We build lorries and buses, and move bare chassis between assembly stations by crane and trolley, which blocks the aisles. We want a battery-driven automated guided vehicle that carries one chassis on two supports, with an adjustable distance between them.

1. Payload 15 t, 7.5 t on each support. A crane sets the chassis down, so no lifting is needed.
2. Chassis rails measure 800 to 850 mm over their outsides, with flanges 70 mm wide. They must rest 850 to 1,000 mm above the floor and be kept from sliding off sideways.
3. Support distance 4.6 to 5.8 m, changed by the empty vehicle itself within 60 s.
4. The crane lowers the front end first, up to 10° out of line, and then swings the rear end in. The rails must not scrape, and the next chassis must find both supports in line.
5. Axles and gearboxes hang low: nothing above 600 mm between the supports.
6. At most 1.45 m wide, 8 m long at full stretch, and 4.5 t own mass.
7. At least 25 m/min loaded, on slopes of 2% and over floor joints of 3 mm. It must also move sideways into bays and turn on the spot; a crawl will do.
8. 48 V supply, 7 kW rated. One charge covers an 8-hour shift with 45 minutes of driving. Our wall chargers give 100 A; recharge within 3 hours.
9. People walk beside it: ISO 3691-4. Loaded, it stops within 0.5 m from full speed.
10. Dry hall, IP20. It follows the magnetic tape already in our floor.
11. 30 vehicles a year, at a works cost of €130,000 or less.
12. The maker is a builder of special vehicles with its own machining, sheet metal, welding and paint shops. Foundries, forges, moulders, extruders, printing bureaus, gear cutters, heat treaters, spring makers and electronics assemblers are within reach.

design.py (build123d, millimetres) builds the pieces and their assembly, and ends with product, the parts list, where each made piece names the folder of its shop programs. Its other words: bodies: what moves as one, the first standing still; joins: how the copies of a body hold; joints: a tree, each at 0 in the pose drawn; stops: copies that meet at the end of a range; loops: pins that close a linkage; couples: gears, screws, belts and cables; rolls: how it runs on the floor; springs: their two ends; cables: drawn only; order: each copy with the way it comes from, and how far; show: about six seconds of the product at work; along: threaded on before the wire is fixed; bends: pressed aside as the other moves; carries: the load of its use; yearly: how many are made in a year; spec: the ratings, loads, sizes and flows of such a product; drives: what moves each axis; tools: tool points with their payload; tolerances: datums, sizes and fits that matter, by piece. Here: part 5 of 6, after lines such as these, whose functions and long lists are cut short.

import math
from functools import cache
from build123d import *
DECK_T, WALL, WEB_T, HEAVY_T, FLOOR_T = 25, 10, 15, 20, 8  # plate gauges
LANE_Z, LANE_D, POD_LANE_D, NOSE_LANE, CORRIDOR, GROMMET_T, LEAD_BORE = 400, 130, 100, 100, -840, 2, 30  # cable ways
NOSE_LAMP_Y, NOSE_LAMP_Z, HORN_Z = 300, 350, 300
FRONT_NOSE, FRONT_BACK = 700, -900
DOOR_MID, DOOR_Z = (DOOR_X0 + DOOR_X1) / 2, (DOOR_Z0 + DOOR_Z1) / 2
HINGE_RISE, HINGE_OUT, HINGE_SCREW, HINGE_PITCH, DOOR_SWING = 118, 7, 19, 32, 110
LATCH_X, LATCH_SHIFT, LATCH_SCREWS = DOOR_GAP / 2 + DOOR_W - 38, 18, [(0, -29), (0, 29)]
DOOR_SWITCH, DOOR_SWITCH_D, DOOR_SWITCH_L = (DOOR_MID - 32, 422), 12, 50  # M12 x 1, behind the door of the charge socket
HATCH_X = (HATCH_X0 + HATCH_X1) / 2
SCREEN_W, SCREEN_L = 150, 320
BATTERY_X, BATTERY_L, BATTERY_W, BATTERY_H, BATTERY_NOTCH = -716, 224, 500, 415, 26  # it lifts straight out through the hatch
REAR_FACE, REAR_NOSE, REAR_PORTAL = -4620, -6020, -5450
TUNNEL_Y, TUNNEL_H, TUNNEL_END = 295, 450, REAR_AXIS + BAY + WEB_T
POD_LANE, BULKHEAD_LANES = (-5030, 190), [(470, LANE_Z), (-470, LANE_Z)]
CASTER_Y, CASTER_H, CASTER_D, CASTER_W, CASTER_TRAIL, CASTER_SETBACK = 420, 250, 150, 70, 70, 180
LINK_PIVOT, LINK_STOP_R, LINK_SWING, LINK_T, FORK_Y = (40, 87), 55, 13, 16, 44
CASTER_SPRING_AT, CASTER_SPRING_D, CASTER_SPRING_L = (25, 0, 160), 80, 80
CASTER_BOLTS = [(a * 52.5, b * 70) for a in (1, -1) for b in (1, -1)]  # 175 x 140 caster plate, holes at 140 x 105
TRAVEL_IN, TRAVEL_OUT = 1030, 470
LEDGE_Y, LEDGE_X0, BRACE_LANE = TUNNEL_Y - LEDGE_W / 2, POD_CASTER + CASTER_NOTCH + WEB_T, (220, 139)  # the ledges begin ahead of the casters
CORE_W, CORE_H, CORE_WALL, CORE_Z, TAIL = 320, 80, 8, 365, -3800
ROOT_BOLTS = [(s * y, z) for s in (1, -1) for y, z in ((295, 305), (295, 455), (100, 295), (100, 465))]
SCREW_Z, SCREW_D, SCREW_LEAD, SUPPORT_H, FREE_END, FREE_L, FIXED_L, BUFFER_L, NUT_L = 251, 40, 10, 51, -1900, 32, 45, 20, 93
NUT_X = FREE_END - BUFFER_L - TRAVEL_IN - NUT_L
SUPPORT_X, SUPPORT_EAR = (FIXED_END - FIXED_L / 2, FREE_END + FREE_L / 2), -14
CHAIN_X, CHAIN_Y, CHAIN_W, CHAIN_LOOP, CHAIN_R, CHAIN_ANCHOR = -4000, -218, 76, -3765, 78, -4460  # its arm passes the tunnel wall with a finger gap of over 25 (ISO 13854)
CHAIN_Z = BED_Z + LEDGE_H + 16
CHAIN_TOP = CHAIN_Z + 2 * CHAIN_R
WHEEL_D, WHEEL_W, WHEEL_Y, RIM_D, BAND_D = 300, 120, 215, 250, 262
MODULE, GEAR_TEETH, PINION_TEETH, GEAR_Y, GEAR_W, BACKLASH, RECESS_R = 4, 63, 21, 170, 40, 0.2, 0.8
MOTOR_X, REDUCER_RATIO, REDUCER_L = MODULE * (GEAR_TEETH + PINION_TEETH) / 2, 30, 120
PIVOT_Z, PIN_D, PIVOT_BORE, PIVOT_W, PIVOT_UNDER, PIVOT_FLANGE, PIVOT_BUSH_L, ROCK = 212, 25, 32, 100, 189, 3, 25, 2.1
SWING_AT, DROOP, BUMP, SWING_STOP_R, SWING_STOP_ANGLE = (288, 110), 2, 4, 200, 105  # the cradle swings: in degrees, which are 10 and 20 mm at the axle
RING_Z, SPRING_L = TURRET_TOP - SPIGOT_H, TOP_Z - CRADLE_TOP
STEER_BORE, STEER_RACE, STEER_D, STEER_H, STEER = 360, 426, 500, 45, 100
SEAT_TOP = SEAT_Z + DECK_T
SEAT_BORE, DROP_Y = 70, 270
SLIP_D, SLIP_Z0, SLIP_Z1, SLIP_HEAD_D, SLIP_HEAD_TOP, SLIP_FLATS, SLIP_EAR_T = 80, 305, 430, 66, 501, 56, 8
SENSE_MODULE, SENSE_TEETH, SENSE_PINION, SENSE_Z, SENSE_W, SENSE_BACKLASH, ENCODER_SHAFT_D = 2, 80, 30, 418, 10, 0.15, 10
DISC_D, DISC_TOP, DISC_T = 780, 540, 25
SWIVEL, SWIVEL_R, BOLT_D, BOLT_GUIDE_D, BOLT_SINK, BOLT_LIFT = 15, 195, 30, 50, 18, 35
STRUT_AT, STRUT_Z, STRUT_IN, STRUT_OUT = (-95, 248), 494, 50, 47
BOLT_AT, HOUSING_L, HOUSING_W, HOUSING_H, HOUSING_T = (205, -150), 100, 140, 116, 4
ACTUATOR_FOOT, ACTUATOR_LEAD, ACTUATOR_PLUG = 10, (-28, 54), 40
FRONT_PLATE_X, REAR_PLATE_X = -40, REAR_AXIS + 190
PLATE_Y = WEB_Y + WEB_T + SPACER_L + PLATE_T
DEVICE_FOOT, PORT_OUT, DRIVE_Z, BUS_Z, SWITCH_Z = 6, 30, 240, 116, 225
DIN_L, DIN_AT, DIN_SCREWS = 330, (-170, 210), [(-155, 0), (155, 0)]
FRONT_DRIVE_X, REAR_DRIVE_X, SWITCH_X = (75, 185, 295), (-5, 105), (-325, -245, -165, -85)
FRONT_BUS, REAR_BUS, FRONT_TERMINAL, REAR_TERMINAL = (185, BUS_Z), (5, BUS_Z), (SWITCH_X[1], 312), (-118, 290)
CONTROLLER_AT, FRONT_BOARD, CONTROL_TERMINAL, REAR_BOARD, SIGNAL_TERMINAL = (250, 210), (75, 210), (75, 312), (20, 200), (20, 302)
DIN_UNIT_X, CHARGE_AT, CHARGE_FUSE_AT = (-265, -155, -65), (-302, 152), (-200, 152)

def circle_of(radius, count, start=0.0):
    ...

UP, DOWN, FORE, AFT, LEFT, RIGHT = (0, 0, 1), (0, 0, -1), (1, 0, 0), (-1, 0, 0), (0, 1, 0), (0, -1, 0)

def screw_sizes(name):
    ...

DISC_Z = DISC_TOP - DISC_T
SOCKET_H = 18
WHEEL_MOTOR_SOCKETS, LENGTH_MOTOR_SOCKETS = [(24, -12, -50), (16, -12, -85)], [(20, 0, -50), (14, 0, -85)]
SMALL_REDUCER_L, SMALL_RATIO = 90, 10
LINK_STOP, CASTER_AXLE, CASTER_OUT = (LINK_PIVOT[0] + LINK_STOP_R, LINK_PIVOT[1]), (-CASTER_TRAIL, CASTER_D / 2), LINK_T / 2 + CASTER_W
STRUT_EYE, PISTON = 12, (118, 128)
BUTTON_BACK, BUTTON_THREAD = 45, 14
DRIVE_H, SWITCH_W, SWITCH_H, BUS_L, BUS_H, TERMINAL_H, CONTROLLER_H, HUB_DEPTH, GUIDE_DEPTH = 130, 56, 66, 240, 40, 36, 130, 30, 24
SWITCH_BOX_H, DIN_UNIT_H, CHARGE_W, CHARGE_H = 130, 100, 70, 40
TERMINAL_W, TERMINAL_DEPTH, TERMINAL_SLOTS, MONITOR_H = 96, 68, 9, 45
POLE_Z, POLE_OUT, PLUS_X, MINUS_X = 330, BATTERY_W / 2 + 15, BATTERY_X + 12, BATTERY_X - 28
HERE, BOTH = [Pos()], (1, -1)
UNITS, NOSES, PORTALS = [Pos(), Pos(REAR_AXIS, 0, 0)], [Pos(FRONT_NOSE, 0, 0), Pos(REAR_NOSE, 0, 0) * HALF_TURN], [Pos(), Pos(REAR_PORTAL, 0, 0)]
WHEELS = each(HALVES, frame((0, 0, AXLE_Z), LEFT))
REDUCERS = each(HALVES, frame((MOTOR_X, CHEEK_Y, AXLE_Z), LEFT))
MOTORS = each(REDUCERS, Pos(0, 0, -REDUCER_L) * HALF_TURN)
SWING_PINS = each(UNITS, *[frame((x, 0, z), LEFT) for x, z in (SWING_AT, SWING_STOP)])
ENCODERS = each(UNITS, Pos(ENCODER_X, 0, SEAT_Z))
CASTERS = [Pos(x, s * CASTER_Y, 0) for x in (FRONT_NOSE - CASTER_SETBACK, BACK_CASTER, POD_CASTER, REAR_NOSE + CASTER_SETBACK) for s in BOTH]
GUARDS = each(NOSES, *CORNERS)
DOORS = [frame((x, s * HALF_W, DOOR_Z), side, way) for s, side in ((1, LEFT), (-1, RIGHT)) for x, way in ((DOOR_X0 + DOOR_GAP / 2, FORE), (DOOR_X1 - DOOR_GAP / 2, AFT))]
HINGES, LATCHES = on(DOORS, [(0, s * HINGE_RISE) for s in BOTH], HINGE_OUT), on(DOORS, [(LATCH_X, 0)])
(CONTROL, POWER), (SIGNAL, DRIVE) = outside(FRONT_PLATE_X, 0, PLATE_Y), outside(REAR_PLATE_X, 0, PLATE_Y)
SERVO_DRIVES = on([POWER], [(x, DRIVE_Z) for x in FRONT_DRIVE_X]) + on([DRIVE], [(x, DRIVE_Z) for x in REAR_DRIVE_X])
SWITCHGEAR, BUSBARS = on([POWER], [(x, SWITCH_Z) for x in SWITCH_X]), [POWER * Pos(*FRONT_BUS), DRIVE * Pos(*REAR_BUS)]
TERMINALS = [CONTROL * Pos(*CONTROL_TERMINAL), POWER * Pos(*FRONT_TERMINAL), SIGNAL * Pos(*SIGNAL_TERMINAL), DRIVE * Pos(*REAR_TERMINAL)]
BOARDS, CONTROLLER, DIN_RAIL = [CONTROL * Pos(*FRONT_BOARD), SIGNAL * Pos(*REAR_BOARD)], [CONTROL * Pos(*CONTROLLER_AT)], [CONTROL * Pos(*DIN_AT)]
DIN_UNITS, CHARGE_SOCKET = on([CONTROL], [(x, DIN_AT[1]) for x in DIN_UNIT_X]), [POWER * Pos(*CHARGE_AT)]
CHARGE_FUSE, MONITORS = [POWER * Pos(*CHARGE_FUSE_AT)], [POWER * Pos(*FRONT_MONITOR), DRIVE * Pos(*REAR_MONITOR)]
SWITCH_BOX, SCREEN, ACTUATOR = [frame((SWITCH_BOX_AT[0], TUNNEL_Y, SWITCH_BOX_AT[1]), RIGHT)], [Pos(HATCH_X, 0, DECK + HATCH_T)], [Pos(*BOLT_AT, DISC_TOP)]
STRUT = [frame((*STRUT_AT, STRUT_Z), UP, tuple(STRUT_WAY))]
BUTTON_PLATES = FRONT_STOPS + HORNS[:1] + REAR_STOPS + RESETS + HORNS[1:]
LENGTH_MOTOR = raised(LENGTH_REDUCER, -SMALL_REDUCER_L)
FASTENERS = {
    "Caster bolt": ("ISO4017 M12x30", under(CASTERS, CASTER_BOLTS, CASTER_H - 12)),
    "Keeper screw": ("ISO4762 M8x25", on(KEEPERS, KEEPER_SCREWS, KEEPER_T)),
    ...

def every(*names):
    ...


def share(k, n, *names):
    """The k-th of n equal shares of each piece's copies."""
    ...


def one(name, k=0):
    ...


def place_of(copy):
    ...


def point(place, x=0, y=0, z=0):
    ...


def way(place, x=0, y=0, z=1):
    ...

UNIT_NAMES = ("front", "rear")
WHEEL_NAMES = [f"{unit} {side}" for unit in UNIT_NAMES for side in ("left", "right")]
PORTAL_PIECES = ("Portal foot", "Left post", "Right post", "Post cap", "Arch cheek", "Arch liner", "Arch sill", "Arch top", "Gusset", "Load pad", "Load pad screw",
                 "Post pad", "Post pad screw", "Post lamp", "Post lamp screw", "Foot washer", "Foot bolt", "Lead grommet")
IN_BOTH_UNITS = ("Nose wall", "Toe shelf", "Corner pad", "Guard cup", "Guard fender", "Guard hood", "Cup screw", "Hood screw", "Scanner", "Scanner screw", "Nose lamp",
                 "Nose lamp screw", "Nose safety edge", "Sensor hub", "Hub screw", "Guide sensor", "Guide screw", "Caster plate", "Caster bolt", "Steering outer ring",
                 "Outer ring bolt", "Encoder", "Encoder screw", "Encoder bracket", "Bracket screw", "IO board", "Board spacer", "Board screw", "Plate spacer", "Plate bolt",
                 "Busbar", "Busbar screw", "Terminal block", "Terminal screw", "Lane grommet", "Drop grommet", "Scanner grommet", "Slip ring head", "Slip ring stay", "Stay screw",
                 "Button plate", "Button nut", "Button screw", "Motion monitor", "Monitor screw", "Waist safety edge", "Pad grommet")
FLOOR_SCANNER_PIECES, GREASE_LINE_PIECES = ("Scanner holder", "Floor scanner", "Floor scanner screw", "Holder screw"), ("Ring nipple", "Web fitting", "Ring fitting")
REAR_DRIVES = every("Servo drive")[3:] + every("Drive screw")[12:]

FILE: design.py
bodies = {
    "front": ["Front deck-1"],
    "rear": every("Rear deck", "Rear left wall", "Rear right wall", "Rear web", "Rear bulkhead", "Steering seat", "Pod pad", "Pod floor", "Pod front", "Tunnel wall", "Lintel",
                  "Side panel", "Panel screw", "Service lid", "Lid spacer", "Lid screw", "Lid nut", "Bridge cover", "Bridge screw", "Portal base", "Base bolt", "Rear rail", "Rear rail screw",
                  "Rear skirt", "Pod skirt", "Rear safety edge", "Rear stop button", "Reset button", "Sounder", "Gap sensor", "Gap sensor screw", "Switch box", "Switch box screw",
                  "Signal plate", "Drive plate", "Bed tube", "Ledge", "Bed brace", "Bed end", "Bed tie", "Nut plate", "Datum pad", "Carriage pad", "Carriage", "Carriage screw", "Nut block", "Ball nut",
                  "Nut screw", "Nut shim", "Nut block bolt", "Chain anchor", "Anchor screw", "Pod grommet", "Tunnel grommet", "Brace grommet") + share(1, 2, *IN_BOTH_UNITS, *PORTAL_PIECES) + REAR_DRIVES
            + share(3, 4, *FLOOR_SCANNER_PIECES) + share(1, 3, *GREASE_LINE_PIECES),
    "portal": every("Turntable disc", "Portal outer ring", "Disc bolt", "Swivel stop screw", "Bolt actuator", "Actuator screw", "Bolt housing", "Bolt lid", "Housing screw")
              + ["Stop post-3"] + share(0, 2, *PORTAL_PIECES),
    "centring bolt": ["Centring bolt-1"],
    "strut case": ["Strut case-1"],
    "strut rod": ["Strut rod-1"],
    "ball screw": every("Ball screw", "Coupling", "Coupling screw", "Length reducer output"),
    "length rotor": every("Length motor rotor", "Length reducer input", "Length clamp screw"),
}
joints = [
    {"name": "length", "type": "slide", "on": "front", "moves": "rear", "at": [NUT_X, 0, SCREW_Z], "axis": AFT, "range": [-TRAVEL_IN, TRAVEL_OUT]},
    {"name": "ball screw", "type": "hinge", "on": "front", "moves": "ball screw", "at": [SUPPORT_X[0], 0, SCREW_Z], "axis": FORE},
    {"name": "length rotor", "type": "hinge", "on": "front", "moves": "length rotor", "at": point(LENGTH_MOTOR[0]), "axis": FORE},
    {"name": "swivel", "type": "hinge", "on": "front", "moves": "portal", "at": [0, 0, DISC_Z], "axis": UP, "range": [-SWIVEL, SWIVEL], "after": {"centring bolt": BOLT_LIFT}},
    {"name": "centring bolt", "type": "slide", "on": "portal", "moves": "centring bolt", "at": [*BOLT_AT, DISC_TOP], "axis": UP, "range": [0, BOLT_LIFT]},
    {"name": "strut swing", "type": "hinge", "on": "front", "moves": "strut case", "at": point(STRUT[0]), "axis": UP},
    {"name": "strut stroke", "type": "slide", "on": "strut case", "moves": "strut rod", "at": point(STRUT[0], PISTON[0]), "axis": way(STRUT[0], 1, 0, 0), "range": [-STRUT_IN, STRUT_OUT]},
]
# The swivel lets the front portal follow a load that is set down or lifted askew. The strut turns the empty portal back with 200 N m, and the bolt locks it.
loops = [{"between": ["strut rod", "portal"], "at": [-SWIVEL_R, 0, STRUT_Z], "axis": UP}]
stops = [
    {"joint": "length", "at": TRAVEL_OUT, "between": ["Ball nut-1", "Buffer-1"]},
    {"joint": "length", "at": -TRAVEL_IN, "between": ["Ball nut-1", "Buffer-2"]},
    *[{"joint": "swivel", "at": s * SWIVEL, "between": ["Stop post-3", "Turntable seat-1"]} for s in BOTH],
    *[{"joint": "centring bolt", "at": at, "between": ["Centring bolt-1", "Bolt actuator-1"]} for at in (0, BOLT_LIFT)],
    *[{"joint": "strut stroke", "at": at, "between": ["Strut rod-1", "Strut case-1"]} for at in (-STRUT_IN, STRUT_OUT)],
]
couples = [
    {"follows": "ball screw", "drive": "length", "ratio": 360 / SCREW_LEAD, "between": ["Ball screw-1", "Ball nut-1"], "unit": True},
    {"follows": "length rotor", "drive": "ball screw", "ratio": SMALL_RATIO, "between": ["Length reducer input-1", "Length reducer output-1"], "unit": True},
]
# Length: 2.4 N m x 10 on a lead of 10 at 0.8 gives 12 kN and 50 mm/s; it is set empty, and only while scanners and gap sensors see nobody near the beam.
# Wheels: 4.8 N m x 90 at 0.9 gives 390 N m and 31 m/min; the four pull 10.4 kN, which starts 19 t up a slope of 2%. Their difference steers the module.
# Swinging all casters round under 15 t takes 13 kN at a friction of 0.6 (19 at 0.85) and 3 to roll, for a second; the wheels' peak is 27 kN, and their grip 53.
# Bolt: it lifts against a side force of 2.5 kN, which is 640 N m on the portal.
drives = [
    {"joint": "length", "by": ["Length motor stator-1", "Length motor rotor-1"], "rated": 12000, "peak": 25000, "speed": 50, "brake": True},
    {"joint": "centring bolt", "by": ["Bolt actuator-1", "Centring bolt-1"], "rated": 1000, "peak": 1300, "speed": 20},
]
springs, bends, rolling = [], [], []
SEATS = ("Turntable seat-1", "Steering seat-1")

for k, unit in enumerate(UNIT_NAMES):
    axis = UNITS[k]
    bodies[f"{unit} turret"] = share(k, 2, "Top plate", "Hanger", "Hanger tie", "Swing pin", "Swing shim", "Swing washer", "Swing screw", "Steering inner ring", "Inner ring bolt", "Steering stop screw",
                                     "Steering gear", "Steering gear screw", "Slip ring body", "Slip ring screw") + share(k, 2, "Spring seat", "Spring seat screw")[1::2] + [one("Stop post", k)]
    bodies[f"{unit} cradle"] = share(k, 2, "Cradle", "Cradle lug", "Cradle web", "Swing bush", "Pivot block", "Pivot bush", "Pivot screw", "Pivot dowel", "Rocker nipple", "Swing nipple", "Spring", "Helper spring")
    bodies[f"{unit} cradle"] += share(k, 2, "Spring seat", "Spring seat screw")[::2]
    bodies[f"{unit} carrier"] = share(k, 2, "Carrier cheek", "Carrier web", "Axle", "Axle keeper", "Keeper screw", "Rocker pin", "Pin washer", "Pin screw", "Wheel reducer case",
                                      "Reducer screw", "Wheel motor stator", "Motor screw", "Gear guard", "Guard screw", "Gear pan", "Gear band", "Case screw", "Bearing cone", "Locknut",
                                      "Rocker shim", "Case seal", "Gear nipple")
    bodies[f"{unit} encoder"] = share(k, 2, "Encoder shaft", "Encoder pinion", "Set screw")
    joints += [
        {"name": f"{unit} steer", "type": "hinge", "on": unit, "moves": f"{unit} turret", "at": point(axis, z=SENSE_Z), "axis": UP, "range": [-STEER, STEER]},
        {"name": f"{unit} suspension", "type": "hinge", "on": f"{unit} turret", "moves": f"{unit} cradle", "at": point(SWING_PINS[2 * k]), "axis": LEFT, "range": [-DROOP, BUMP]},
        {"name": f"{unit} rocker", "type": "hinge", "on": f"{unit} cradle", "moves": f"{unit} carrier", "at": point(axis, z=PIVOT_Z), "axis": FORE, "range": [-ROCK, ROCK]},
        {"name": f"{unit} encoder", "type": "hinge", "on": unit, "moves": f"{unit} encoder", "at": point(ENCODERS[k]), "axis": UP},
    ]
    stops += [{"joint": f"{unit} steer", "at": s * STEER, "between": [one("Stop post", k), SEATS[k]]} for s in BOTH]
    stops += [{"joint": f"{unit} rocker", "at": s * ROCK, "between": [one("Carrier web", 2 * k), one("Cradle", k)]} for s in BOTH]
    stops += [{"joint": f"{unit} suspension", "at": at, "between": [one("Cradle lug", 2 * k), one("Swing pin", 2 * k + 1)]} for at in (-DROOP, BUMP)]
    couples.append({"follows": f"{unit} encoder", "drive": f"{unit} steer", "ratio": -SENSE_TEETH / SENSE_PINION, "between": [one("Encoder pinion", k), one("Steering gear", k)]})
    springs += [{"copy": copy, "from": [f"{unit} cradle", point(place_of(copy))], "to": [f"{unit} turret", point(place_of(copy), z=SPRING_L)]} for copy in share(k, 2, "Spring")]
    bends += [[copy, one("Top plate", k)] for copy in share(k, 2, "Helper spring")]

for k, wheel in enumerate(WHEEL_NAMES):
    carrier = f"{UNIT_NAMES[k // 2]} carrier"
    bodies[f"{wheel} wheel"] = share(k, 4, "Wheel hub", "Tyre", "Tyre band", "Wheel gear", "Gear bolt", "Bearing cup", "Hub seal", "Hub cap", "Cap screw")
    bodies[f"{wheel} pinion"] = share(k, 4, "Pinion", "Pinion washer", "Pinion screw", "Wheel reducer output")
    bodies[f"{wheel} rotor"] = share(k, 4, "Wheel motor rotor", "Wheel reducer input", "Wheel clamp screw")
    for part, at in (("wheel", point(WHEELS[k], z=WHEEL_Y + WHEEL_W / 2)), ("pinion", point(REDUCERS[k])), ("rotor", point(MOTORS[k]))):
        joints.append({"name": f"{wheel} {part}", "type": "hinge", "on": carrier, "moves": f"{wheel} {part}", "at": at, "axis": LEFT})
    couples += [
        {"follows": f"{wheel} pinion", "drive": f"{wheel} wheel", "ratio": -GEAR_TEETH / PINION_TEETH, "between": [one("Pinion", k), one("Wheel gear", k)]},
        {"follows": f"{wheel} rotor", "drive": f"{wheel} pinion", "ratio": REDUCER_RATIO, "between": [one("Wheel reducer input", k), one("Wheel reducer output", k)], "unit": True},
    ]
    drives.append({"joint": f"{wheel} wheel", "by": [one("Wheel motor stator", k), one("Wheel motor rotor", k)], "rated": 390, "peak": 1000, "speed": 200, "brake": True})
    rolling.append([f"{wheel} wheel", one("Tyre", k)])

for k, caster in enumerate(CASTERS):
    fork, link, spring = f"caster {k + 1} swivel", f"caster {k + 1} link", one("Caster spring", k)
    bodies[fork], bodies[link] = [one("Caster fork", k), spring], [one("Caster link", k)]
    joints += [{"name": fork, "type": "hinge", "on": UNIT_NAMES[k // 4], "moves": fork, "at": point(caster, z=CASTER_H - 20), "axis": UP},
               {"name": link, "type": "hinge", "on": fork, "moves": link, "at": point(caster, LINK_PIVOT[0], 0, LINK_PIVOT[1]), "axis": LEFT, "range": [0, LINK_SWING]}]
    stops += [{"joint": link, "at": at, "between": [one("Caster link", k), one("Caster fork", k)]} for at in (0, LINK_SWING)]
    springs.append({"copy": spring, "from": [link, point(place_of(spring))], "to": [fork, point(place_of(spring), z=CASTER_SPRING_L)]})
    for side, copy in zip(("left", "right"), share(k, 8, "Caster wheel")):
        wheel = f"caster {k + 1} {side} wheel"
        bodies[wheel] = [copy]
        joints.append({"name": wheel, "type": "hinge", "on": link, "moves": wheel, "at": point(place_of(copy), z=CASTER_OUT / 2), "axis": LEFT})
        rolling.append([wheel, copy])

for k, hinge_line in enumerate(DOORS):
    door, latch = f"door {k + 1}", f"latch {k + 1}"
    bodies[door], bodies[latch] = share(k, 4, "Door", "Door frame", "Hinge leaf", "Leaf screw", "Latch case", "Latch screw"), [one("Latch cam", k)]
    bodies[door] += [one("Door grip", k // 2)] * (k % 2 == 0)
    joints += [{"name": door, "type": "hinge", "on": "front", "moves": door, "at": point(hinge_line, z=HINGE_OUT), "axis": way(hinge_line, 0, -1, 0), "range": [0, DOOR_SWING], "after": {latch: 90}},
               {"name": latch, "type": "hinge", "on": door, "moves": latch, "at": point(LATCHES[k]), "axis": way(hinge_line), "range": [0, 90], "holds_by": [one("Latch case", k), one("Latch cam", k)]}]
    stops += [{"joint": door, "at": 0, "between": [one("Door", k), one("Door post", k // 2)]}, {"joint": door, "at": DOOR_SWING, "between": [one("Hinge leaf", 2 * k), one("Hinge base", 2 * k)]}]
    stops += [{"joint": latch, "at": at, "between": [one("Latch cam", k), one("Latch case", k)]} for at in (0, 90)]


def joined(how, these, those):
    """Each of these to each of those."""
    return [[a, b, how] for a in these for b in those]


def pairwise(how, these, those):
    return [[a, b, how] for a, b in zip(these, those)]


# Welds are MAG fillet or butt welds, but for the projection-welded lid nuts. The hub bearings are packed with grease; hub caps and gear guards are bedded in liquid gasket.
# Bushes and gears are greased from below, each by its nipple, and the three slewing rings by lines from nipples in the left bays.
FRONT_WALLS, REAR_WALLS = every("Front left wall", "Front right wall"), every("Rear left wall", "Rear right wall")
joins = [
    *joined("weld", ["Front deck-1"], every("Back wall", "Front web", "Bulkhead", "Wheel arch") + FRONT_WALLS + ["Nose wall-1"]),
    *joined("weld", every("Front web"), every("Back wall", "Bulkhead", "Wheel arch", "Turntable seat") + ["Nose wall-1"]),
    *joined("weld", every("Bulkhead", "Wheel arch"), ["Turntable seat-1"]),
    *joined("weld", FRONT_WALLS, ["Back wall-1", "Nose wall-1"]),
    *joined("weld", ["Battery floor-1"], ["Back wall-1", "Bulkhead-1"]),
    *joined("weld", every("Back pad"), ["Back wall-1"]),
    *[j for sides in (every("Front web"), FRONT_WALLS) for parts in (share(0, 2, "Corner pad"), every("Back pad"), every("Bay floor")) for j in pairwise("weld", sides, parts)],
    *joined("weld", ["Rear deck-1"], every("Rear bulkhead", "Rear web", "Tunnel wall", "Pod front", "Lintel") + REAR_WALLS + ["Nose wall-2"]),
    *joined("weld", every("Rear web"), ["Rear bulkhead-1", "Steering seat-1", "Nose wall-2"]),
    *joined("weld", ["Rear bulkhead-1"], every("Steering seat", "Tunnel wall", "Bed tube") + REAR_WALLS),
    *joined("weld", REAR_WALLS, ["Nose wall-2"]),
    *joined("weld", every("Tunnel wall"), ["Lintel-1"]),
    *[j for sides in (every("Rear web"), REAR_WALLS) for parts in (share(1, 2, "Corner pad")[::-1], every("Pod floor")) for j in pairwise("weld", sides, parts)],
    *[j for sides in (every("Tunnel wall"), REAR_WALLS) for parts in (every("Pod front"), every("Pod pad")) for j in pairwise("weld", sides, parts)],
    *[j for k in (0, 1) for j in joined("weld", [one("Nose wall", k)], share(k, 2, "Toe shelf", "Corner pad"))],
    *[j for parts in (every("Ledge"), every("Bed end")) for j in pairwise("weld", every("Bed tube"), parts)],
    *pairwise("weld", every("Ledge"), every("Tunnel wall")),
    *[j for parts in ("Bed tube", "Ledge", "Tunnel wall") for j in pairwise("weld", every("Bed brace"), every(parts))],
    *joined("weld", every("Bed tube"), every("Bed tie", "Nut plate")),
    *[j for k, pads in enumerate(("Datum pad", "Carriage pad")) for j in joined("weld", [one("Bed tube", k)], every(pads))],
    *joined("weld", ["Beam core-1"], every("Beam wing", "Root flange", "Tail plate", "Fixed pad", "Free pad", "Track strip")),
    *joined("weld", ["Tail plate-1"], ["Fixed pad-1"]),
    *joined("weld", ["Root flange-1"], every("Beam wing")),
    *pairwise("weld", every("Beam wing"), every("Wing cap")),
    *pairwise("weld", every("Guard cup", "Gear pan", "Door"), every("Guard fender", "Gear band", "Door frame")),
    *pairwise("press", every("Wheel hub"), every("Tyre band")),
    *pairwise("press", every("Wheel hub"), every("Hub seal")),
    *[j for k in range(4) for j in joined("press", [one("Wheel hub", k)], share(k, 4, "Bearing cup"))],
    *pairwise("clamp", every("Wheel reducer input", "Length reducer input"), every("Wheel motor rotor", "Length motor rotor")),
    *joined("clamp", ["Coupling-1"], ["Ball screw-1", "Length reducer output-1"]),
    *joined("snap", ["DIN rail-1"], every("Converter", "Safety controller", "Wireless client")),
    *joined("press", every("Root dowel"), ["Back wall-1"]),
    *pairwise("glue", every("Buffer"), every("Fixed support", "Free support")),
    *pairwise("glue", every("Front safety edge", "Rear safety edge", "Nose safety edge"), FRONT_WALLS + REAR_WALLS + every("Nose wall")),
    *pairwise("glue", every("Front skirt", "Rear skirt", "Pod skirt"), FRONT_WALLS + REAR_WALLS + every("Pod front")),
    *pairwise("glue", every("Lane grommet", "Drop grommet"), [plate for plate in (*every("Front web", "Rear web"), *SEATS) for _ in BOTH]),
    *pairwise("glue", every("Corridor grommet", "Duct grommet"), every("Front web", "Back wall", "Root flange", "Tail plate")),
    *pairwise("glue", every("Tunnel grommet", "Pod grommet", "Brace grommet"), every("Tunnel wall", "Rear bulkhead", "Rear bulkhead") + ["Bed brace-2"]),
    *pairwise("glue", every("Scanner grommet"), every("Guard cup")),
    *pairwise("glue", every("Waist safety edge"), every("Back wall", "Back wall", "Pod front")),
    *pairwise("glue", every("Pad grommet", "Back grommet"), every("Back pad", "Pod pad", "Back wall", "Back wall")),
    *pairwise("glue", every("Case seal", "Case seal", "Door grip"), every("Gear band", "Gear guard") + every("Door")[::2]),
    *pairwise("glue", every("Lead grommet"), ["Turntable disc-1", "Portal foot-1", "Portal base-1", "Portal foot-2"]),
]
for k in (0, 1):
    posts, cheeks = share(k, 2, "Left post", "Right post"), share(k, 2, "Arch cheek")
    joins += joined("weld", [one("Portal foot", k)], posts + cheeks + share(k, 2, "Gusset"))
    joins += joined("weld", cheeks, posts + share(k, 2, "Arch liner", "Arch sill", "Arch top"))
    joins += joined("weld", posts, [one("Arch top", k)]) + pairwise("weld", posts, share(k, 2, "Post cap"))
    joins += pairwise("weld", [post for post in posts for _ in BOTH], share(k, 2, "Gusset"))
    joins += joined("weld", share(k, 2, "Carrier cheek"), share(k, 2, "Carrier web")) + joined("weld", [one("Side panel", k)], share(k, 2, "Lid nut"))
    joins += joined("weld", share(k, 2, "Cradle lug"), share(k, 2, "Cradle", "Cradle web")) + joined("weld", [one("Cradle", k)], [one("Cradle web", k)])
    joins += joined("weld", share(k, 2, "Hanger"), share(k, 2, "Top plate", "Hanger tie"))
    joins += joined("press", [one("Pivot block", k)], share(k, 2, "Pivot bush", "Pivot dowel")) + pairwise("press", share(k, 2, "Cradle lug"), share(k, 2, "Swing bush"))


def put(names, source=None, travel=0):
    return [{"put": names, **({"from": source, "travel": travel} if source else {})}]


def from_sides(names, travel):
    """A left and a right copy, each from its own side."""
    return put(names[:1], LEFT, travel) + put(names[1:], RIGHT, travel)


def axial(names, travel, sign=1):
    """Each copy comes along its own z axis."""
    ways = {}
    for copy in names:
        ways.setdefault(tuple(way(place_of(copy), z=sign)), []).append(copy)
    return [step for source, alike in ways.items() for step in put(alike, source, travel)]


def screwed(*lists):
    return [step for names in lists for step in axial(names, screw_sizes(FASTENERS[names[0].rpartition("-")[0]][0])[2] + 5)]


def from_below(names, dx=0, dy=0):
    """Each copy rises beside its window and is pushed into it; dy counts outward."""
    return [{"put": [copy], "path": [[dx, dy * math.copysign(1, point(place_of(copy))[1]) + 0, 0], [0, 0, -450]]} for copy in names]


def group(name, *steps):
    return [{"group": name, "steps": [step for some in steps for step in some]}]


def module_steps(k):
    """Builds a drive module and its steering encoder aside."""
    unit, mine = UNIT_NAMES[k], lambda *names: share(k, 2, *names)
    aside, fitting = [], []
    for w in (2 * k, 2 * k + 1):
        wheel, own, out, inward = WHEEL_NAMES[w], lambda *names: share(w, 4, *names), way(WHEELS[w]), way(WHEELS[w], z=-1)
        aside += group(f"{wheel} gear motor", put(own("Wheel reducer case", "Wheel reducer input", "Wheel reducer output")),
                       put(own("Wheel motor stator", "Wheel motor rotor"), inward, 60), screwed(own("Motor screw")), axial(own("Wheel clamp screw"), 90))
        aside += group(f"{wheel} hub", put(own("Wheel hub")), put(own("Tyre", "Tyre band"), out, 130), put(share(2 * w, 8, "Bearing cup", "Bearing cone"), inward, 60),
                       put(own("Hub seal"), inward, 30), put(own("Wheel gear"), inward, 30), screwed(own("Gear bolt")))
        fitting += put([f"@{wheel} gear motor"], inward, 420) + screwed(own("Reducer screw")) + put(own("Pinion"), out, 170) + put(own("Pinion washer"), out, 130)
        fitting += screwed(own("Pinion screw")) + put(own("Gear guard"), out, 180) + screwed(own("Guard screw")) + axial(own("Gear nipple"), 20)
        aside += group(f"{wheel} gear case", put(own("Gear pan")), put(own("Gear band"), out, 20))
    for w in (2 * k, 2 * k + 1):
        own, out = lambda *names: share(w, 4, *names), way(WHEELS[w])
        fitting += put([f"@{WHEEL_NAMES[w]} gear case"], out, 170) + screwed(own("Case screw")) + put(own("Case seal"), out, 130)
        fitting += put([f"@{WHEEL_NAMES[w]} hub"], out, 170) + put(share(2 * w + 1, 8, "Bearing cup", "Bearing cone"), out, 60) + put(own("Locknut"), out, 40)
        fitting += put(own("Hub cap"), out, 30) + screwed(own("Cap screw"))
    return [
        *aside,
        *group(f"{unit} pivot", put(mine("Pivot block")), axial(mine("Pivot bush"), 40, -1), put(mine("Pivot dowel"), UP, 30), axial(mine("Rocker nipple"), 20)),
        *group(f"{unit} cradle", put(mine("Cradle")), put(mine("Cradle web"), DOWN, 30), from_sides(mine("Cradle lug"), 40), axial(mine("Swing bush"), 40, -1), axial(mine("Swing nipple"), 20),
               axial(mine("Spring seat")[::2], 20), screwed(mine("Spring seat screw")[::2]), put(mine("Helper spring"), UP, 30)),
        *group(f"{unit} turret", put(mine("Top plate")), put(mine("Hanger")[:1], DOWN, 30), put(mine("Hanger tie"), FORE, 30), put(mine("Hanger")[1:], RIGHT, 90),
               axial(mine("Spring seat")[1::2], 20), screwed(mine("Spring seat screw")[1::2]), put([one("Stop post", k)], UP, 30),
               screwed(mine("Steering stop screw")), put(mine("Steering gear"), UP, 80), screwed(mine("Steering gear screw")),
               put(mine("Steering inner ring", "Steering outer ring"), UP, 80), screwed(mine("Inner ring bolt")), axial([one("Ring fitting", k)], 20),
               put(mine("Slip ring body", "Slip ring head"), DOWN, 440), screwed(mine("Slip ring screw"))),
        *group(f"{unit} module", put(mine("Carrier cheek")[:1]), put(mine("Carrier web"), UP, 170), put(mine("Carrier cheek")[1:], RIGHT, 50), put(mine("Axle"), LEFT, 500),
               put(mine("Axle keeper"), DOWN, 60), screwed(mine("Keeper screw")), put([f"@{unit} pivot"], UP, 70), put(mine("Rocker shim"), UP, 70), put(mine("Rocker pin"), FORE, 340),
               put(mine("Pin washer"), AFT, 160), screwed(mine("Pin screw")), fitting, put([f"@{unit} cradle"], UP, 230), screwed(mine("Pivot screw")),
               put(mine("Spring"), UP, 150), put([f"@{unit} turret"], UP, 320), put(mine("Swing shim"), DOWN, 70), put(mine("Swing pin"), LEFT, 500),
               axial(mine("Swing washer"), 200), screwed(mine("Swing screw"))),
        *group(f"{unit} angle sensor", put(mine("Encoder", "Encoder shaft")), put(mine("Encoder bracket"), DOWN, 70), screwed(mine("Encoder screw")),
               put(mine("Encoder pinion"), DOWN, 30), screwed(mine("Set screw"))),
    ]


def portal_steps(k):
    mine = lambda *names: share(k, 2, *names)
    return group(f"{UNIT_NAMES[k]} portal", put(mine("Portal foot")), put(mine("Left post", "Right post"), UP, 50), put(mine("Arch cheek")[:1], FORE, 120),
                 put(mine("Arch sill"), AFT, 220), put(mine("Arch liner"), AFT, 220), put(mine("Arch cheek")[1:], AFT, 120), put(mine("Arch top"), UP, 260),
                 put(mine("Post cap"), UP, 30), put(mine("Gusset"), UP, 600), put(mine("Load pad"), UP, 240), screwed(mine("Load pad screw")),
                 put(mine("Post pad"), UP, 220), screwed(mine("Post pad screw")), axial(mine("Post lamp"), 90), screwed(mine("Post lamp screw")),
                 put(mine("Lead grommet")[1:], DOWN, 30))


def board_steps(k):
    mine = lambda *names: share(k, 2, *names)
    return axial(mine("Board spacer"), 120) + axial(mine("IO board"), 120) + screwed(mine("Board screw"))


def terminal_steps(k):
    return axial([one("Terminal block", k)], 120) + screwed(share(k, 4, "Terminal screw"))


def fitting_out(k):
    """What both welded frames get: plates, sensors, module, casters and guards."""
    unit, mine = UNIT_NAMES[k], lambda *names: share(k, 2, *names)
    steps = from_below(mine("Lane grommet"), dy=-40) + put(mine("Drop grommet"), DOWN, 460)
    steps += put(mine("Pad grommet"), DOWN, 240) + axial(every("Ring nipple")[k::2], 20) + axial(every("Web fitting")[k::2], 20)
    steps += put(mine("Sensor hub"), DOWN, 400) + screwed(mine("Hub screw")) + put([f"@floor scanner {k + 3}"], DOWN, 240) + screwed(share(k + 2, 4, "Holder screw"))
    steps += put(mine("Guide sensor"), DOWN, 80) + screwed(mine("Guide screw"))
    steps += put([f"@{unit} module"], DOWN, 520) + screwed(mine("Outer ring bolt")) + put([f"@{unit} angle sensor"], UP, 120) + screwed(mine("Bracket screw"))
    steps += put(mine("Slip ring stay"), UP, 70) + screwed(mine("Stay screw"))
    for c in range(4 * k, 4 * k + 4):
        steps += put(share(c, 8, "Caster plate", "Caster fork", "Caster link", "Caster spring", "Caster wheel"), DOWN, 260)
    for side in BOTH:
        bolts = [copy for copy, (_, y) in zip(mine("Caster bolt"), CASTER_BOLTS * 4) if y * side > 0]
        steps.append({"put": bolts, "path": [[0, 0, -35], [0, side * 22, 0], [0, 0, -250]]})
    steps += axial(mine("Plate spacer"), 230)
    for side, plate in zip(BOTH, (("control", "power"), ("signal", "drive"))[k]):
        steps.append({"put": [f"@{plate} plate"], "path": [[0, 0, 47], [0, side * 220, 0]]})
    steps += screwed(mine("Plate bolt"))
    for g in (2 * k, 2 * k + 1):
        steps += put([f"@guard {g + 1}"], way(GUARDS[g]), 150) + screwed(share(g, 4, "Cup screw"))
    steps += axial(mine("Guard hood"), 150) + screwed(mine("Hood screw")) + axial(mine("Nose lamp"), 100) + screwed(mine("Nose lamp screw")) + axial(mine("Nose safety edge", "Waist safety edge"), 100)
    for n in range(5 * k, 5 * k + 5):
        steps += put([f"@panel device {n + 1}"], way(BUTTON_PLATES[n]), 60)
    return steps + screwed(mine("Button screw"))


PANEL_DEVICES = every("Front stop button", "Antenna", "Rear stop button", "Reset button", "Sounder")


order = [
    *module_steps(0), *module_steps(1), *portal_steps(0), *portal_steps(1),
    *[step for g in range(4) for step in group(f"guard {g + 1}", put([one("Guard cup", g)]), put([one("Guard fender", g)], UP, 160), axial([one("Scanner grommet", g)], 20, -1),
                                                   put([one("Scanner", g)], UP, 160), screwed(share(g, 4, "Scanner screw")))],
    *[step for n in range(4) for step in group(f"floor scanner {n + 1}", put([one("Scanner holder", n)]), put([one("Floor scanner", n)], DOWN, 70), screwed(share(n, 4, "Floor scanner screw")))],
    *[step for n, copy in enumerate(PANEL_DEVICES) for step in group(f"panel device {n + 1}", put([one("Button plate", n)]), axial([copy], 60), axial([one("Button nut", n)], 50))],
    *group("control plate", put(["Control plate-1"]), axial(["DIN rail-1"], 30), screwed(every("DIN rail screw")),
           axial(every("Wireless client", "Safety controller", "Converter"), 30),
           axial(["Vehicle controller-1"], 120), screwed(every("Controller screw")), board_steps(0), terminal_steps(0)),
    *group("power plate", put(["Power plate-1"]), axial(every("Servo drive")[:3] + every("Isolator", "Fuse", "Contactor", "Charge socket", "Charge fuse") + ["Busbar-1", "Motion monitor-1"], 100),
           screwed(every("Drive screw")[:12], every("Switchgear screw"), every("Socket screw"), share(0, 2, "Busbar screw", "Monitor screw")), terminal_steps(1)),
    *group("signal plate", put(["Signal plate-1"]), board_steps(1), terminal_steps(2)),
    *group("drive plate", put(["Drive plate-1"]), axial(REAR_DRIVES[:2] + ["Busbar-2", "Motion monitor-2"], 100), screwed(REAR_DRIVES[2:], share(1, 2, "Busbar screw", "Monitor screw")), terminal_steps(3)),
    *[step for k in range(4) for step in group(
        f"door {k + 1}", put([one("Door", k)]), axial([one("Door frame", k)], 20),
        *[put(share(h, 8, "Hinge base", "Hinge leaf"), way(DOORS[k]), 30) for h in (2 * k, 2 * k + 1)], screwed(share(k, 4, "Leaf screw")))],
    *[step for k in (0, 1) for step in group(f"panel {k + 1}", put([one("Side panel", k)]), axial(share(k, 2, "Lid nut"), 20))],
    *group("bed", put(["Bed tube-1"]), put(every("Bed tie", "Nut plate"), RIGHT, 50), put(["Bed tube-2"], RIGHT, 50), from_sides(every("Ledge"), 50),
           from_sides(every("Bed brace"), 130), put(every("Bed end"), FORE, 30), put(every("Datum pad", "Carriage pad"), UP, 40)),
    *group("rear unit", put(["Rear deck-1"]), put(["Rear bulkhead-1"], DOWN, 50), put(every("Rear web"), DOWN, 470), put(["Steering seat-1"], DOWN, 440), put(["Nose wall-2"], DOWN, 470),
           put(share(1, 2, "Corner pad"), DOWN, 200), put(every("Tunnel wall"), DOWN, 470), put(every("Pod front"), DOWN, 480), put(["Lintel-1"], FORE, 40), put(every("Pod pad"), DOWN, 200),
           put(share(1, 2, "Toe shelf"), AFT, 160), from_sides(REAR_WALLS, 100), put(every("Pod floor"), DOWN, 40), put(["@bed"], DOWN, 250),
           from_below(every("Tunnel grommet"), dy=40), from_below(every("Pod grommet"), dx=40), from_below(every("Brace grommet"), dx=-40),
           put(["Switch box-1"], FORE, 250), [{"put": every("Switch box screw"), "path": [[0, -80, 0], [300, 0, 0]]}], fitting_out(1),
           put(["Chain anchor-1"], UP, 200), screwed(["Anchor screw-1", "Anchor screw-2"]), axial(every("Gap sensor"), 60), screwed(every("Gap sensor screw")),
           axial(every("Rear safety edge"), 40), from_sides(every("Rear rail"), 40), screwed(every("Rear rail screw")),
           put(every("Rear skirt"), DOWN, 40), put(every("Pod skirt"), DOWN, 40), put(["Portal base-1"], UP, 40), screwed(every("Base bolt")), put(["Lead grommet-3"], UP, 30), put(["@rear portal"], UP, 50),
           put(share(1, 2, "Foot washer"), UP, 30), screwed(share(1, 2, "Foot bolt"))),
    *group("spindle", put(["Ball screw-1", "Ball nut-1"]), put(["Nut block-1"], AFT, 750), screwed(every("Nut screw")), put(["Buffer-1"], AFT, 260), put(["Buffer-2"], FORE, 60),
           put(["Fixed support-1"], AFT, 240), put(["Free support-1"], FORE, 50), put(["Coupling-1"], AFT, 50)),
    *group("length gear motor", put(every("Length reducer case", "Length reducer input", "Length reducer output")), put(every("Length motor stator", "Length motor rotor"), AFT, 50),
           screwed(every("Length motor screw")), axial(every("Length clamp screw"), 70)),
    *group("beam", put(["Beam core-1"]), from_sides(every("Beam wing"), 50), put(["Root flange-1"], FORE, 40), put(["Tail plate-1"], AFT, 40), put(every("Wing cap"), AFT, 40),
           put(every("Fixed pad", "Free pad", "Track strip"), DOWN, 150), put(["Duct grommet-2"], FORE, 30), put(["Duct grommet-3"], AFT, 30),
           put(every("Track"), DOWN, 150), screwed(every("Track screw")), put(every("Carriage")[::2], AFT, 620), put(every("Carriage")[1::2], FORE, 1350),
           put(["@length gear motor"], AFT, 80), screwed(every("Length reducer screw")),
           [{"put": ["@spindle"], "path": [[40, 0, 0], [0, 0, -150]]}], screwed(every("Support bolt")), axial(every("Coupling screw"), 60), put(["Beam cover-1"], UP, 80), screwed(every("Cover screw"))),
    *group("turntable", put(["Turntable disc-1"]), put(["Stop post-3"], DOWN, 40), screwed(every("Swivel stop screw")), put(["Lead grommet-1"], UP, 30)),
    *put(["Front deck-1"]), *put(["Back wall-1"], DOWN, 50), *put(every("Front web"), DOWN, 470), *put(every("Bulkhead", "Wheel arch"), DOWN, 470), *put(["Turntable seat-1"], DOWN, 440),
    *put(["Nose wall-1"], DOWN, 470), *put(share(0, 2, "Corner pad") + every("Back pad"), DOWN, 200), *put(share(0, 2, "Toe shelf"), FORE, 160), *from_sides(FRONT_WALLS, 100),
    *put(every("Battery floor", "Bay floor"), DOWN, 40), *from_below(every("Corridor grommet"), dy=-40), *put(["Duct grommet-1"] + every("Back grommet"), AFT, 30), *fitting_out(0),
    *put(every("Portal inner ring", "Portal outer ring"), UP, 80), *screwed(every("Portal ring bolt")), *axial(["Ring fitting-3"], 20), *put(every("Strut pin", "Strut case", "Strut rod"), UP, 100),
    *put(["@turntable"], UP, 100), *screwed(every("Disc bolt")),
    *put(["Bolt actuator-1", "Centring bolt-1"], UP, 110), *screwed(every("Actuator screw")), *put(["Bolt housing-1"], UP, 110), *put(["Bolt lid-1"], UP, 30), *screwed(every("Housing screw")),
    *put(["@front portal"], UP, 150), *put(share(0, 2, "Foot washer"), UP, 30), *screwed(share(0, 2, "Foot bolt")),
    *put(every("Root dowel"), AFT, 40), *put(["@beam"], AFT, 60),
    *[{"put": [copy], "path": [[-45, 0, 0], [0, 0, math.copysign(200, z - CORE_Z)]]} for copy, (_, z) in zip(every("Root bolt"), ROOT_BOLTS)],
    *[step for n in (0, 1) for step in put([f"@floor scanner {n + 1}"], DOWN, 60) + screwed(share(n, 4, "Holder screw"))],
    *put(["@rear unit"], DOWN, 1200), *screwed(every("Carriage screw")), *put(["Nut shim-1"], FORE, 500), *screwed(every("Nut block bolt")),
    *put(["Chain arm-1"], UP, 120), *screwed(every("Arm screw")), *put(["Plug box-1"], RIGHT, 130), *screwed(every("Plug box screw")),
    *put(["Battery-1"], UP, 480), *screwed(every("Battery screw")),
    *put(["Hatch-1"], UP, 40), *screwed(every("Hatch screw")), *put(["Touch panel-1"], UP, 60), *screwed(every("Screen screw")),
    *put(["Bridge cover-1"], UP, 100), *screwed(every("Bridge screw")), *from_sides(["@panel 1", "@panel 2"], 40), *screwed(every("Panel screw")),
    *axial(every("Lid spacer"), 40), *from_sides(every("Service lid"), 40), *screwed(every("Lid screw")),
    *[{"put": [copy], "turn": {"at": [DOOR_MID, 0, DOOR_Z], "axis": LEFT, "angle": 90}, "from": side, "travel": 60} for copy, side in zip(every("Door post"), (LEFT, RIGHT))],
    *screwed(every("Door post screw")), {"put": ["Door switch-1"], "path": [[0, 15, 0], [-80, 0, -40], [0, -150, 0]]},
    *axial(every("Front safety edge"), 40), *from_sides(every("Front rail"), 40), *screwed(every("Front rail screw")), *put(every("Front skirt"), DOWN, 40),
    *[step for k in range(4) for step in put([f"@door {k + 1}"], way(DOORS[k]), 60)], *screwed(every("Hinge screw")), *axial(every("Door grip"), 20),
    *[{"put": share(k, 4, "Latch case", "Latch cam"), "path": [way(DOORS[k], -LATCH_SHIFT, 0, 0), way(DOORS[k], z=40)]} for k in range(4)], *screwed(every("Latch screw")),
]


def cable(d, finish, *route):
    """The route names a body, then the corners of the way on it. Bends have a radius of four diameters where the legs allow."""
    corners = []
    for item in route:
        if isinstance(item, str):
            body = item
        else:
            corners.append((body, Vector(*item)))
    legs = [b - a for (_, a), (_, b) in zip(corners, corners[1:])]
    room = [leg.length * (0.95 if k in (0, len(legs) - 1) else 0.49) for k, leg in enumerate(legs)]
    spots = [(*corners[0], legs[0])]
    for k, (body, corner) in enumerate(corners[1:-1]):
        before, after = legs[k:k + 2]
        reach = min(4 * d * math.tan(math.radians(before.get_angle(after)) / 2), *room[k:k + 2])
        spots += [(body, corner - before.normalized() * reach, before), (body, corner + after.normalized() * reach, after)]
    spots.append((*corners[-1], legs[-1]))
    return {"d": d, "finish": finish, "through": [[body, [round(v, 1) for v in at], [round(v, 3) + 0 for v in heading.normalized()]] for body, at, heading in spots]}


def via(place, *corners):
    return [point(place, *corner) for corner in corners]


def into(terminal, pole, *before):
    """Down into the top of a terminal block. The way there runs along the bay, in the lane of that pole, from each (x, z) before."""
    x, y, top = point(terminal, 18 * (pole % 5 - 2), TERMINAL_H / 2, 12 + 14 * (pole // 5))
    return [(a, y, z) for a, z in before] + [(x, y, before[-1][1]), (x, y, top)]


PLUS, MINUS, MOTOR_LEAD, FEEDBACK, SIGNAL_LEAD, GREASE_LINE = "#b0201a rubber", "black rubber", "#e06a10 rubber", "#2f8a46 rubber", "dark grey rubber", "white plastic"
PORT_Y, DRIVE_TOP, BUS_FACE, OUTER_LANE = PLATE_Y + PORT_OUT, DRIVE_Z + DRIVE_H / 2, PLATE_Y + 45, 510
BUS_END, OVER_SEAT, UNDER_DISC = FRONT_PLATE_X + FRONT_BUS[0] - BUS_L / 2, SEAT_TOP + 28, SLIP_HEAD_TOP + 5
SWITCH_AT, CHARGE_X = [FRONT_PLATE_X + x for x in SWITCH_X], FRONT_PLATE_X + CHARGE_AT[0]

# Cables. Rails:
# - 51.2 V, 175 A (390 A while all four wheels pull at their peak, for 10 s at most) from the battery through isolator, 400 A main fuse and both contactors
#   to the front busbar (95 mm2), from its 200 A branch fuse to the rear busbar (50 mm2), and from their 100 A branch fuses to the five servo drives (16 mm2).
# - 58.4 V, 100 A from a charger at the wall through the charge socket and its own 125 A fuse (50 mm2) to the main fuse. No mains comes on board.
# - 51.2 V, 15 A from the control fuse straight to the converter, on a pair of its own (4 mm2). The converter gives 24 V, 15 A to the two front terminal blocks (2.5 mm2).
# - 24 V, 4.2 A from a 7.5 A fuse of Terminal block-2 to the two rear blocks (1.5 mm2). Every load hangs on a fuse of its block: 2 A for sensors, encoders and
#   the drives' logic (0.34 mm2); 4 A each for hub, I/O board, safety controller, vehicle controller with panel and wireless client, and a unit's brakes (0.75 mm2).
# - Terminal block-1, the fullest, lands 43 nets on 54 poles; its fourth tier is bridged for 24 V and 0 V. They are: I/O board with CAN 10, stop chain 4, edges 4,
#   gap sensors 4, waist scanners 4, coils 2, safe torque off 2, mirror contacts 1, reset and length switch 2, safety bus 2, pilot 2, door switch 2, Ethernet 4.
# Drivers and inputs:
# - Each wheel motor (37 A, 95 A peak) and the length motor (19 A, 48 A peak) has its own servo drive. The orange cable carries the phases and the
#   brake's pair from the drive's brake output, the green one the motor's encoder. Each drive gets 24 V, CAN and safe torque off from a terminal block.
#   The wheel motors' cables end on each side of the slip ring, so that steering twists none.
# - Each drive passes its encoder's sin/cos on to the unit's motion monitor, and gets the 24 V of its brake output only through that monitor's two contacts (2.5 A).
# - Guide sensors, I/O boards, battery management and touch panel speak to the vehicle controller by CAN or Ethernet.
# - Motion monitors, steering encoders and sensor hubs speak to the safety controller by the safety bus, so that it knows speed and way, and picks the fields by them.
# - Stop buttons, reset buttons, safety edges, gap sensors, scanners and the switch box end at the safety controller, through the terminal blocks and the
#   sensor hubs; it has one cable each for inputs, outputs, and bus with supply. A stop, overspeed or a silent bus opens both contactors, safe torque off and the
#   monitors' contacts, so that the spring brakes close whatever the drives do: 19 kN, against 3.7 on a slope of 2%.
# - The charge socket's pilot contacts and the switch on its door each hold that stop, so that the vehicle can't pull away on the lead.
# - The fields reach 600 ahead and to the sides, and into the waist; from 31 m/min the loaded vehicle stops in 180. It docks nose first, and only the field ahead is muted.
#   Then, and when it is steered beyond 15 degrees, the monitors hold it to 3 m/min: an edge trips in 5 and the vehicle stops in 8, within the 17 by which the edges lead the guards.
# - The I/O boards switch the lamps, the sounder and, through a relay in its actuator, the centring bolt (1.7 A).
cables = [
    cable(17, PLUS, "front", (PLUS_X, -POLE_OUT, POLE_Z), (PLUS_X, -PORT_Y, POLE_Z), (-560, -PORT_Y, POLE_Z), (-460, -PORT_Y, SWITCH_Z), (SWITCH_AT[0] - SWITCH_W / 2, -PORT_Y, SWITCH_Z)),
    *[cable(17, PLUS, "front", (a + SWITCH_W / 2, -PORT_Y, SWITCH_Z), (b - SWITCH_W / 2, -PORT_Y, SWITCH_Z)) for a, b in zip(SWITCH_AT, SWITCH_AT[1:])],
    cable(17, PLUS, "front", (SWITCH_AT[3] + SWITCH_W / 2, -PORT_Y, SWITCH_Z + 10), (BUS_END - 60, -PORT_Y, SWITCH_Z + 10), (BUS_END - 60, -PORT_Y, BUS_Z + 10), (BUS_END, -PORT_Y, BUS_Z + 10)),
    cable(17, MINUS, "front", (MINUS_X, -POLE_OUT, POLE_Z), (MINUS_X, -PORT_Y - 22, POLE_Z), (-580, -PORT_Y - 22, POLE_Z), (-450, -PORT_Y, BUS_Z - 10), (BUS_END, -PORT_Y, BUS_Z - 10)),
    cable(13, PLUS, "front", *via(SWITCHGEAR[1], (19, -SWITCH_H / 2, PORT_OUT), (19, CHARGE_FUSE_AT[1] + CHARGE_H / 2 - SWITCH_Z, PORT_OUT))),
    cable(13, PLUS, "front", point(CHARGE_FUSE[0], -CHARGE_W / 2, 0, PORT_OUT), point(CHARGE_SOCKET[0], CHARGE_W / 2, 0, PORT_OUT)),
    cable(13, MINUS, "front", point(CHARGE_SOCKET[0], 0, -CHARGE_H / 2, 51), (CHARGE_X, -PLATE_Y - 51, 84), (-140, -PLATE_Y - 51, 84), (-70, 17 - PORT_Y, 84),
          (-15, 17 - PORT_Y, BUS_Z - 11), (BUS_END, 17 - PORT_Y, BUS_Z - 11)),
    cable(5, SIGNAL_LEAD, "front", *via(CHARGE_SOCKET[0], (17, CHARGE_H / 2, 54), (17, FRONT_TERMINAL[1] - TERMINAL_H / 2 - CHARGE_AT[1], 54))),
    cable(5, SIGNAL_LEAD, "front", point(place_of("Door switch-1"), z=DOOR_SWITCH_L), *into(TERMINALS[1], 18, DOOR_SWITCH)),
    *[cable(5, finish, "front", (x, -face, z), (x, -out, z), (x, -out, LANE_Z), (turn, -out, LANE_Z), (turn, out, LANE_Z),
            *via(DIN_UNITS[0], (0, LANE_Z - DIN_AT[1], out - PLATE_Y), (0, DIN_UNIT_H / 2, out - PLATE_Y)))
      for finish, (x, face, z), out, turn in ((PLUS, (SWITCH_AT[1], PLATE_Y + 50, SWITCH_Z + 20), PLATE_Y + 76, FRONT_NOSE - NOSE_LANE - 58),
                                              (MINUS, (BUS_END + 15, BUS_FACE, BUS_Z), PLATE_Y + 83, FRONT_NOSE - NOSE_LANE - 51))],
    *[cable(4, SIGNAL_LEAD, "front", *via(TERMINALS[1], (35, -TERMINAL_H / 2, out), (35, -TERMINAL_H, out), (x - SWITCH_AT[1], -TERMINAL_H, out)), (x, -PLATE_Y - out, SWITCH_Z + SWITCH_H / 2))
      for x, out in zip(SWITCH_AT[2:], (22, 36))],
    cable(12, SIGNAL_LEAD, "front", *into(TERMINALS[1], 5, (CORRIDOR - 5, 420))[::-1], *into(TERMINALS[0], 9, (CORRIDOR - 5, 420))),
    *[cable(d, SIGNAL_LEAD, "front", *via(TERMINALS[0], (math.copysign(TERMINAL_W / 2, x), 0, out), (x - CONTROL_TERMINAL[0], 0, out)), point(CONTROL, x, DIN_AT[1] + h / 2, out))
      for d, x, out, h in ((8, DIN_UNIT_X[0], 16, DIN_UNIT_H), (10, DIN_UNIT_X[1] - 30, 27, DIN_UNIT_H), (7, DIN_UNIT_X[1], 37, DIN_UNIT_H), (7, DIN_UNIT_X[1] + 30, 46, DIN_UNIT_H),
                           (7, DIN_UNIT_X[2] + 12, 55, DIN_UNIT_H), (7, CONTROLLER_AT[0] - 50, 30, CONTROLLER_H))],
    cable(7, SIGNAL_LEAD, "front", point(TERMINALS[1], TERMINAL_W / 2, 0, PORT_OUT), point(MONITORS[0], -TERMINAL_W / 2, 0, PORT_OUT)),
    cable(7, SIGNAL_LEAD, "rear", point(TERMINALS[3], 0, -TERMINAL_H / 2, PORT_OUT), point(MONITORS[1], 0, MONITOR_H / 2, PORT_OUT)),
    cable(6, SIGNAL_LEAD, "front", (BATTERY_X, POLE_OUT, POLE_Z), (BATTERY_X, PORT_Y, POLE_Z), *via(CONTROLLER[0], (50, POLE_Z - CONTROLLER_AT[1], PORT_OUT), (50, CONTROLLER_H / 2, PORT_OUT))),
    cable(7, SIGNAL_LEAD, "front", *via(SCREEN[0], (0, SCREEN_L / 2 - 18, -30), (0, 345, -30)), (HATCH_X, 345, 350), (HATCH_X, PORT_Y, 350),
          *via(CONTROLLER[0], (0, 350 - CONTROLLER_AT[1], PORT_OUT), (0, CONTROLLER_H / 2, PORT_OUT))),

    cable(5, MINUS, "front", *via(NOSES[0], (-BUTTON_BACK, 0, HORN_Z), (-NOSE_LANE - 20, 0, HORN_Z), (-NOSE_LANE - 20, 60, 375), (-NOSE_LANE - 20, PORT_Y + 30, 375)),
          *via(DIN_UNITS[2], (0, 375 - DIN_AT[1], 60), (0, DIN_UNIT_H / 2, 60))),
    cable(5, SIGNAL_LEAD, "rear", *via(NOSES[1], (-BUTTON_BACK, 0, HORN_Z), (-90, 0, HORN_Z), (-90, 0, LANE_Z), (-WALL - HUB_DEPTH, 0, LANE_Z))),
    cable(10, SIGNAL_LEAD, "rear", *into(TERMINALS[3], 5, (REAR_NOSE + NOSE_LANE + 30, 372))[::-1], *into(TERMINALS[2], 9, (REAR_NOSE + NOSE_LANE + 30, 372))),
    cable(6, SIGNAL_LEAD, "rear", *via(SWITCH_BOX[0], (-60, -30, 30), (-180, -30, 30)), (POD_LANE[0] + 60, TUNNEL_Y - 45, POD_LANE[1]), (POD_LANE[0], TUNNEL_Y - 45, POD_LANE[1]),
          (POD_LANE[0], PORT_Y + 10, POD_LANE[1]), *into(TERMINALS[2], 10, (POD_LANE[0], 385))),
    cable(5, SIGNAL_LEAD, "front", *into(TERMINALS[0], 10, (42, 385))[::-1], (42, DROP_Y, 385), (42, DROP_Y, OVER_SEAT), (90, 120, OVER_SEAT), "portal",
          *via(ACTUATOR[0], (10, 170, OVER_SEAT - DISC_TOP), (*ACTUATOR_LEAD, OVER_SEAT - DISC_TOP), (*ACTUATOR_LEAD, ACTUATOR_PLUG + 10), (ACTUATOR_LEAD[0] + 10, ACTUATOR_LEAD[1], ACTUATOR_PLUG + 20))),
]

# Through the beam: the length motor's pair, and the supply and signal lines of the rear unit, which go on through the drag chain.
for d, finish, k, (_, _, socket) in zip((10, 7), (MOTOR_LEAD, FEEDBACK), (0, 1), LENGTH_MOTOR_SOCKETS):
    x, y, z, top = FRONT_PLATE_X + FRONT_DRIVE_X[0] - 25 + 20 * k, -PORT_Y - 22 - 12 * k, CORE_Z + 13, point(LENGTH_MOTOR[0], 0, 40 + SOCKET_H, socket)
    cables.append(cable(d, finish, "front", (x, y, DRIVE_TOP), (x, y, z), (CORRIDOR - 14 * k, y, z), (CORRIDOR - 14 * k, -12 * k, z), (top[0], -12 * k, z), top))
for k, (d, finish, x) in enumerate(((13, PLUS, 40), (13, MINUS, 65), (10, SIGNAL_LEAD, None))):
    y, out, turn, plug = -68 + 16 * k, -OUTER_LANE - 6 + 15 * k, CORRIDOR - 14 + 7 * k, CHAIN_X - 14 - 16 * k
    lane, rise, low = -BRACE_LANE[0] - 16 + 16 * k, POD_LANE[0] + 20 - 20 * k, POD_LANE[1] - 10
    if x:
        start = [(BUS_END + x, -BUS_FACE, BUS_Z), (BUS_END + x, out, BUS_Z), (BUS_END + x, out, CORE_Z), (turn, out, CORE_Z)]
        end = [(rise, out, LANE_Z), *via(BUSBARS[1], (BUS_L / 2 - x, LANE_Z - BUS_Z, -out - PLATE_Y), (BUS_L / 2 - x, 0, -out - PLATE_Y), (BUS_L / 2 - x, 0, 45))]
    else:
        start, end = into(TERMINALS[1], 10, (turn, 395))[::-1], into(TERMINALS[3], 14, (rise, LANE_Z))
    cables.append(cable(d, finish, "front", *start, (turn, y, CORE_Z), (TAIL - 60, y, CORE_Z), (plug, y - 30, CHAIN_TOP), (plug, CHAIN_Y + CHAIN_W / 2, CHAIN_TOP)))
    cables.append(cable(d, finish, "rear", (CHAIN_ANCHOR - 60, lane, CHAIN_Z), (rise + 250, lane, CHAIN_Z), (rise + 130, lane, low), (rise, lane, low), (rise, end[0][1], low), *end))
for y in (CHAIN_Y - 26, CHAIN_Y, CHAIN_Y + 26):
    loop = [((CHAIN_ANCHOR, CHAIN_Z), FORE), ((CHAIN_LOOP, CHAIN_Z), FORE), ((CHAIN_LOOP + CHAIN_R, CHAIN_Z + CHAIN_R), UP), ((CHAIN_LOOP, CHAIN_TOP), AFT)]
    cables.append({"d": 22, "finish": MINUS, "through": [["rear", [x, y, z], heading] for (x, z), heading in loop] + [["front", [CHAIN_X, y, CHAIN_TOP], AFT]]})

for k, drive in enumerate(SERVO_DRIVES):
    unit, terminal = ("front", TERMINALS[1]) if k < 3 else ("rear", TERMINALS[3])
    cables += [cable(9, finish, unit, *via(drive, (x, -DRIVE_H / 2, PORT_OUT), (x, BUS_Z + BUS_H / 2 - DRIVE_Z, PORT_OUT))) for x, finish in zip((0, 12) if k % 3 == 0 else (-12, 0), (PLUS, MINUS))]
    x = point(drive, 30)[0]
    cables.append(cable(5, SIGNAL_LEAD, unit, (x, -PLATE_Y - 12, DRIVE_TOP), *into(terminal, 4 - k % 3, (x, 356 + 6 * (k % 3)))))
    start, end, level = point(MONITORS[k // 3], 30 - 20 * (k % 3), MONITOR_H / 2, 78), point(drive, 40, DRIVE_H / 2, 56), 358 + 8 * (k % 3)
    cables.append(cable(6, FEEDBACK, unit, start, (*start[:2], level), (end[0] - 45, start[1], level), (*end[:2], level), end))

for k, motor in enumerate(MOTORS):
    unit, axis, drive, side = UNIT_NAMES[k // 2], UNITS[k // 2], SERVO_DRIVES[k + 1], 1 - 2 * (k % 2)
    for n, (d, finish, (_, x, z)) in enumerate(zip((14, 7), (MOTOR_LEAD, FEEDBACK), WHEEL_MOTOR_SOCKETS)):
        socket, slot, plug = point(motor, x, 65 + SOCKET_H, z), side * (9 + 13 * n), circle_of(SLIP_D / 2, 2, -10 - 20 * n)[k % 2]
        port, low = point(drive, -25 + 25 * n, DRIVE_H / 2, 37 - slot), LANE_Z - 6
        cables.append(cable(d, finish, f"{unit} carrier", socket, (*socket[:2], 325), f"{unit} turret", point(axis, *plug, 325)))
        cables.append(cable(d, finish, unit, *via(axis, (slot, -SLIP_FLATS / 2, OVER_SEAT), (slot, -DROP_Y, OVER_SEAT), (slot, -DROP_Y, low), (slot, port[1], low)), (*port[:2], low), port))
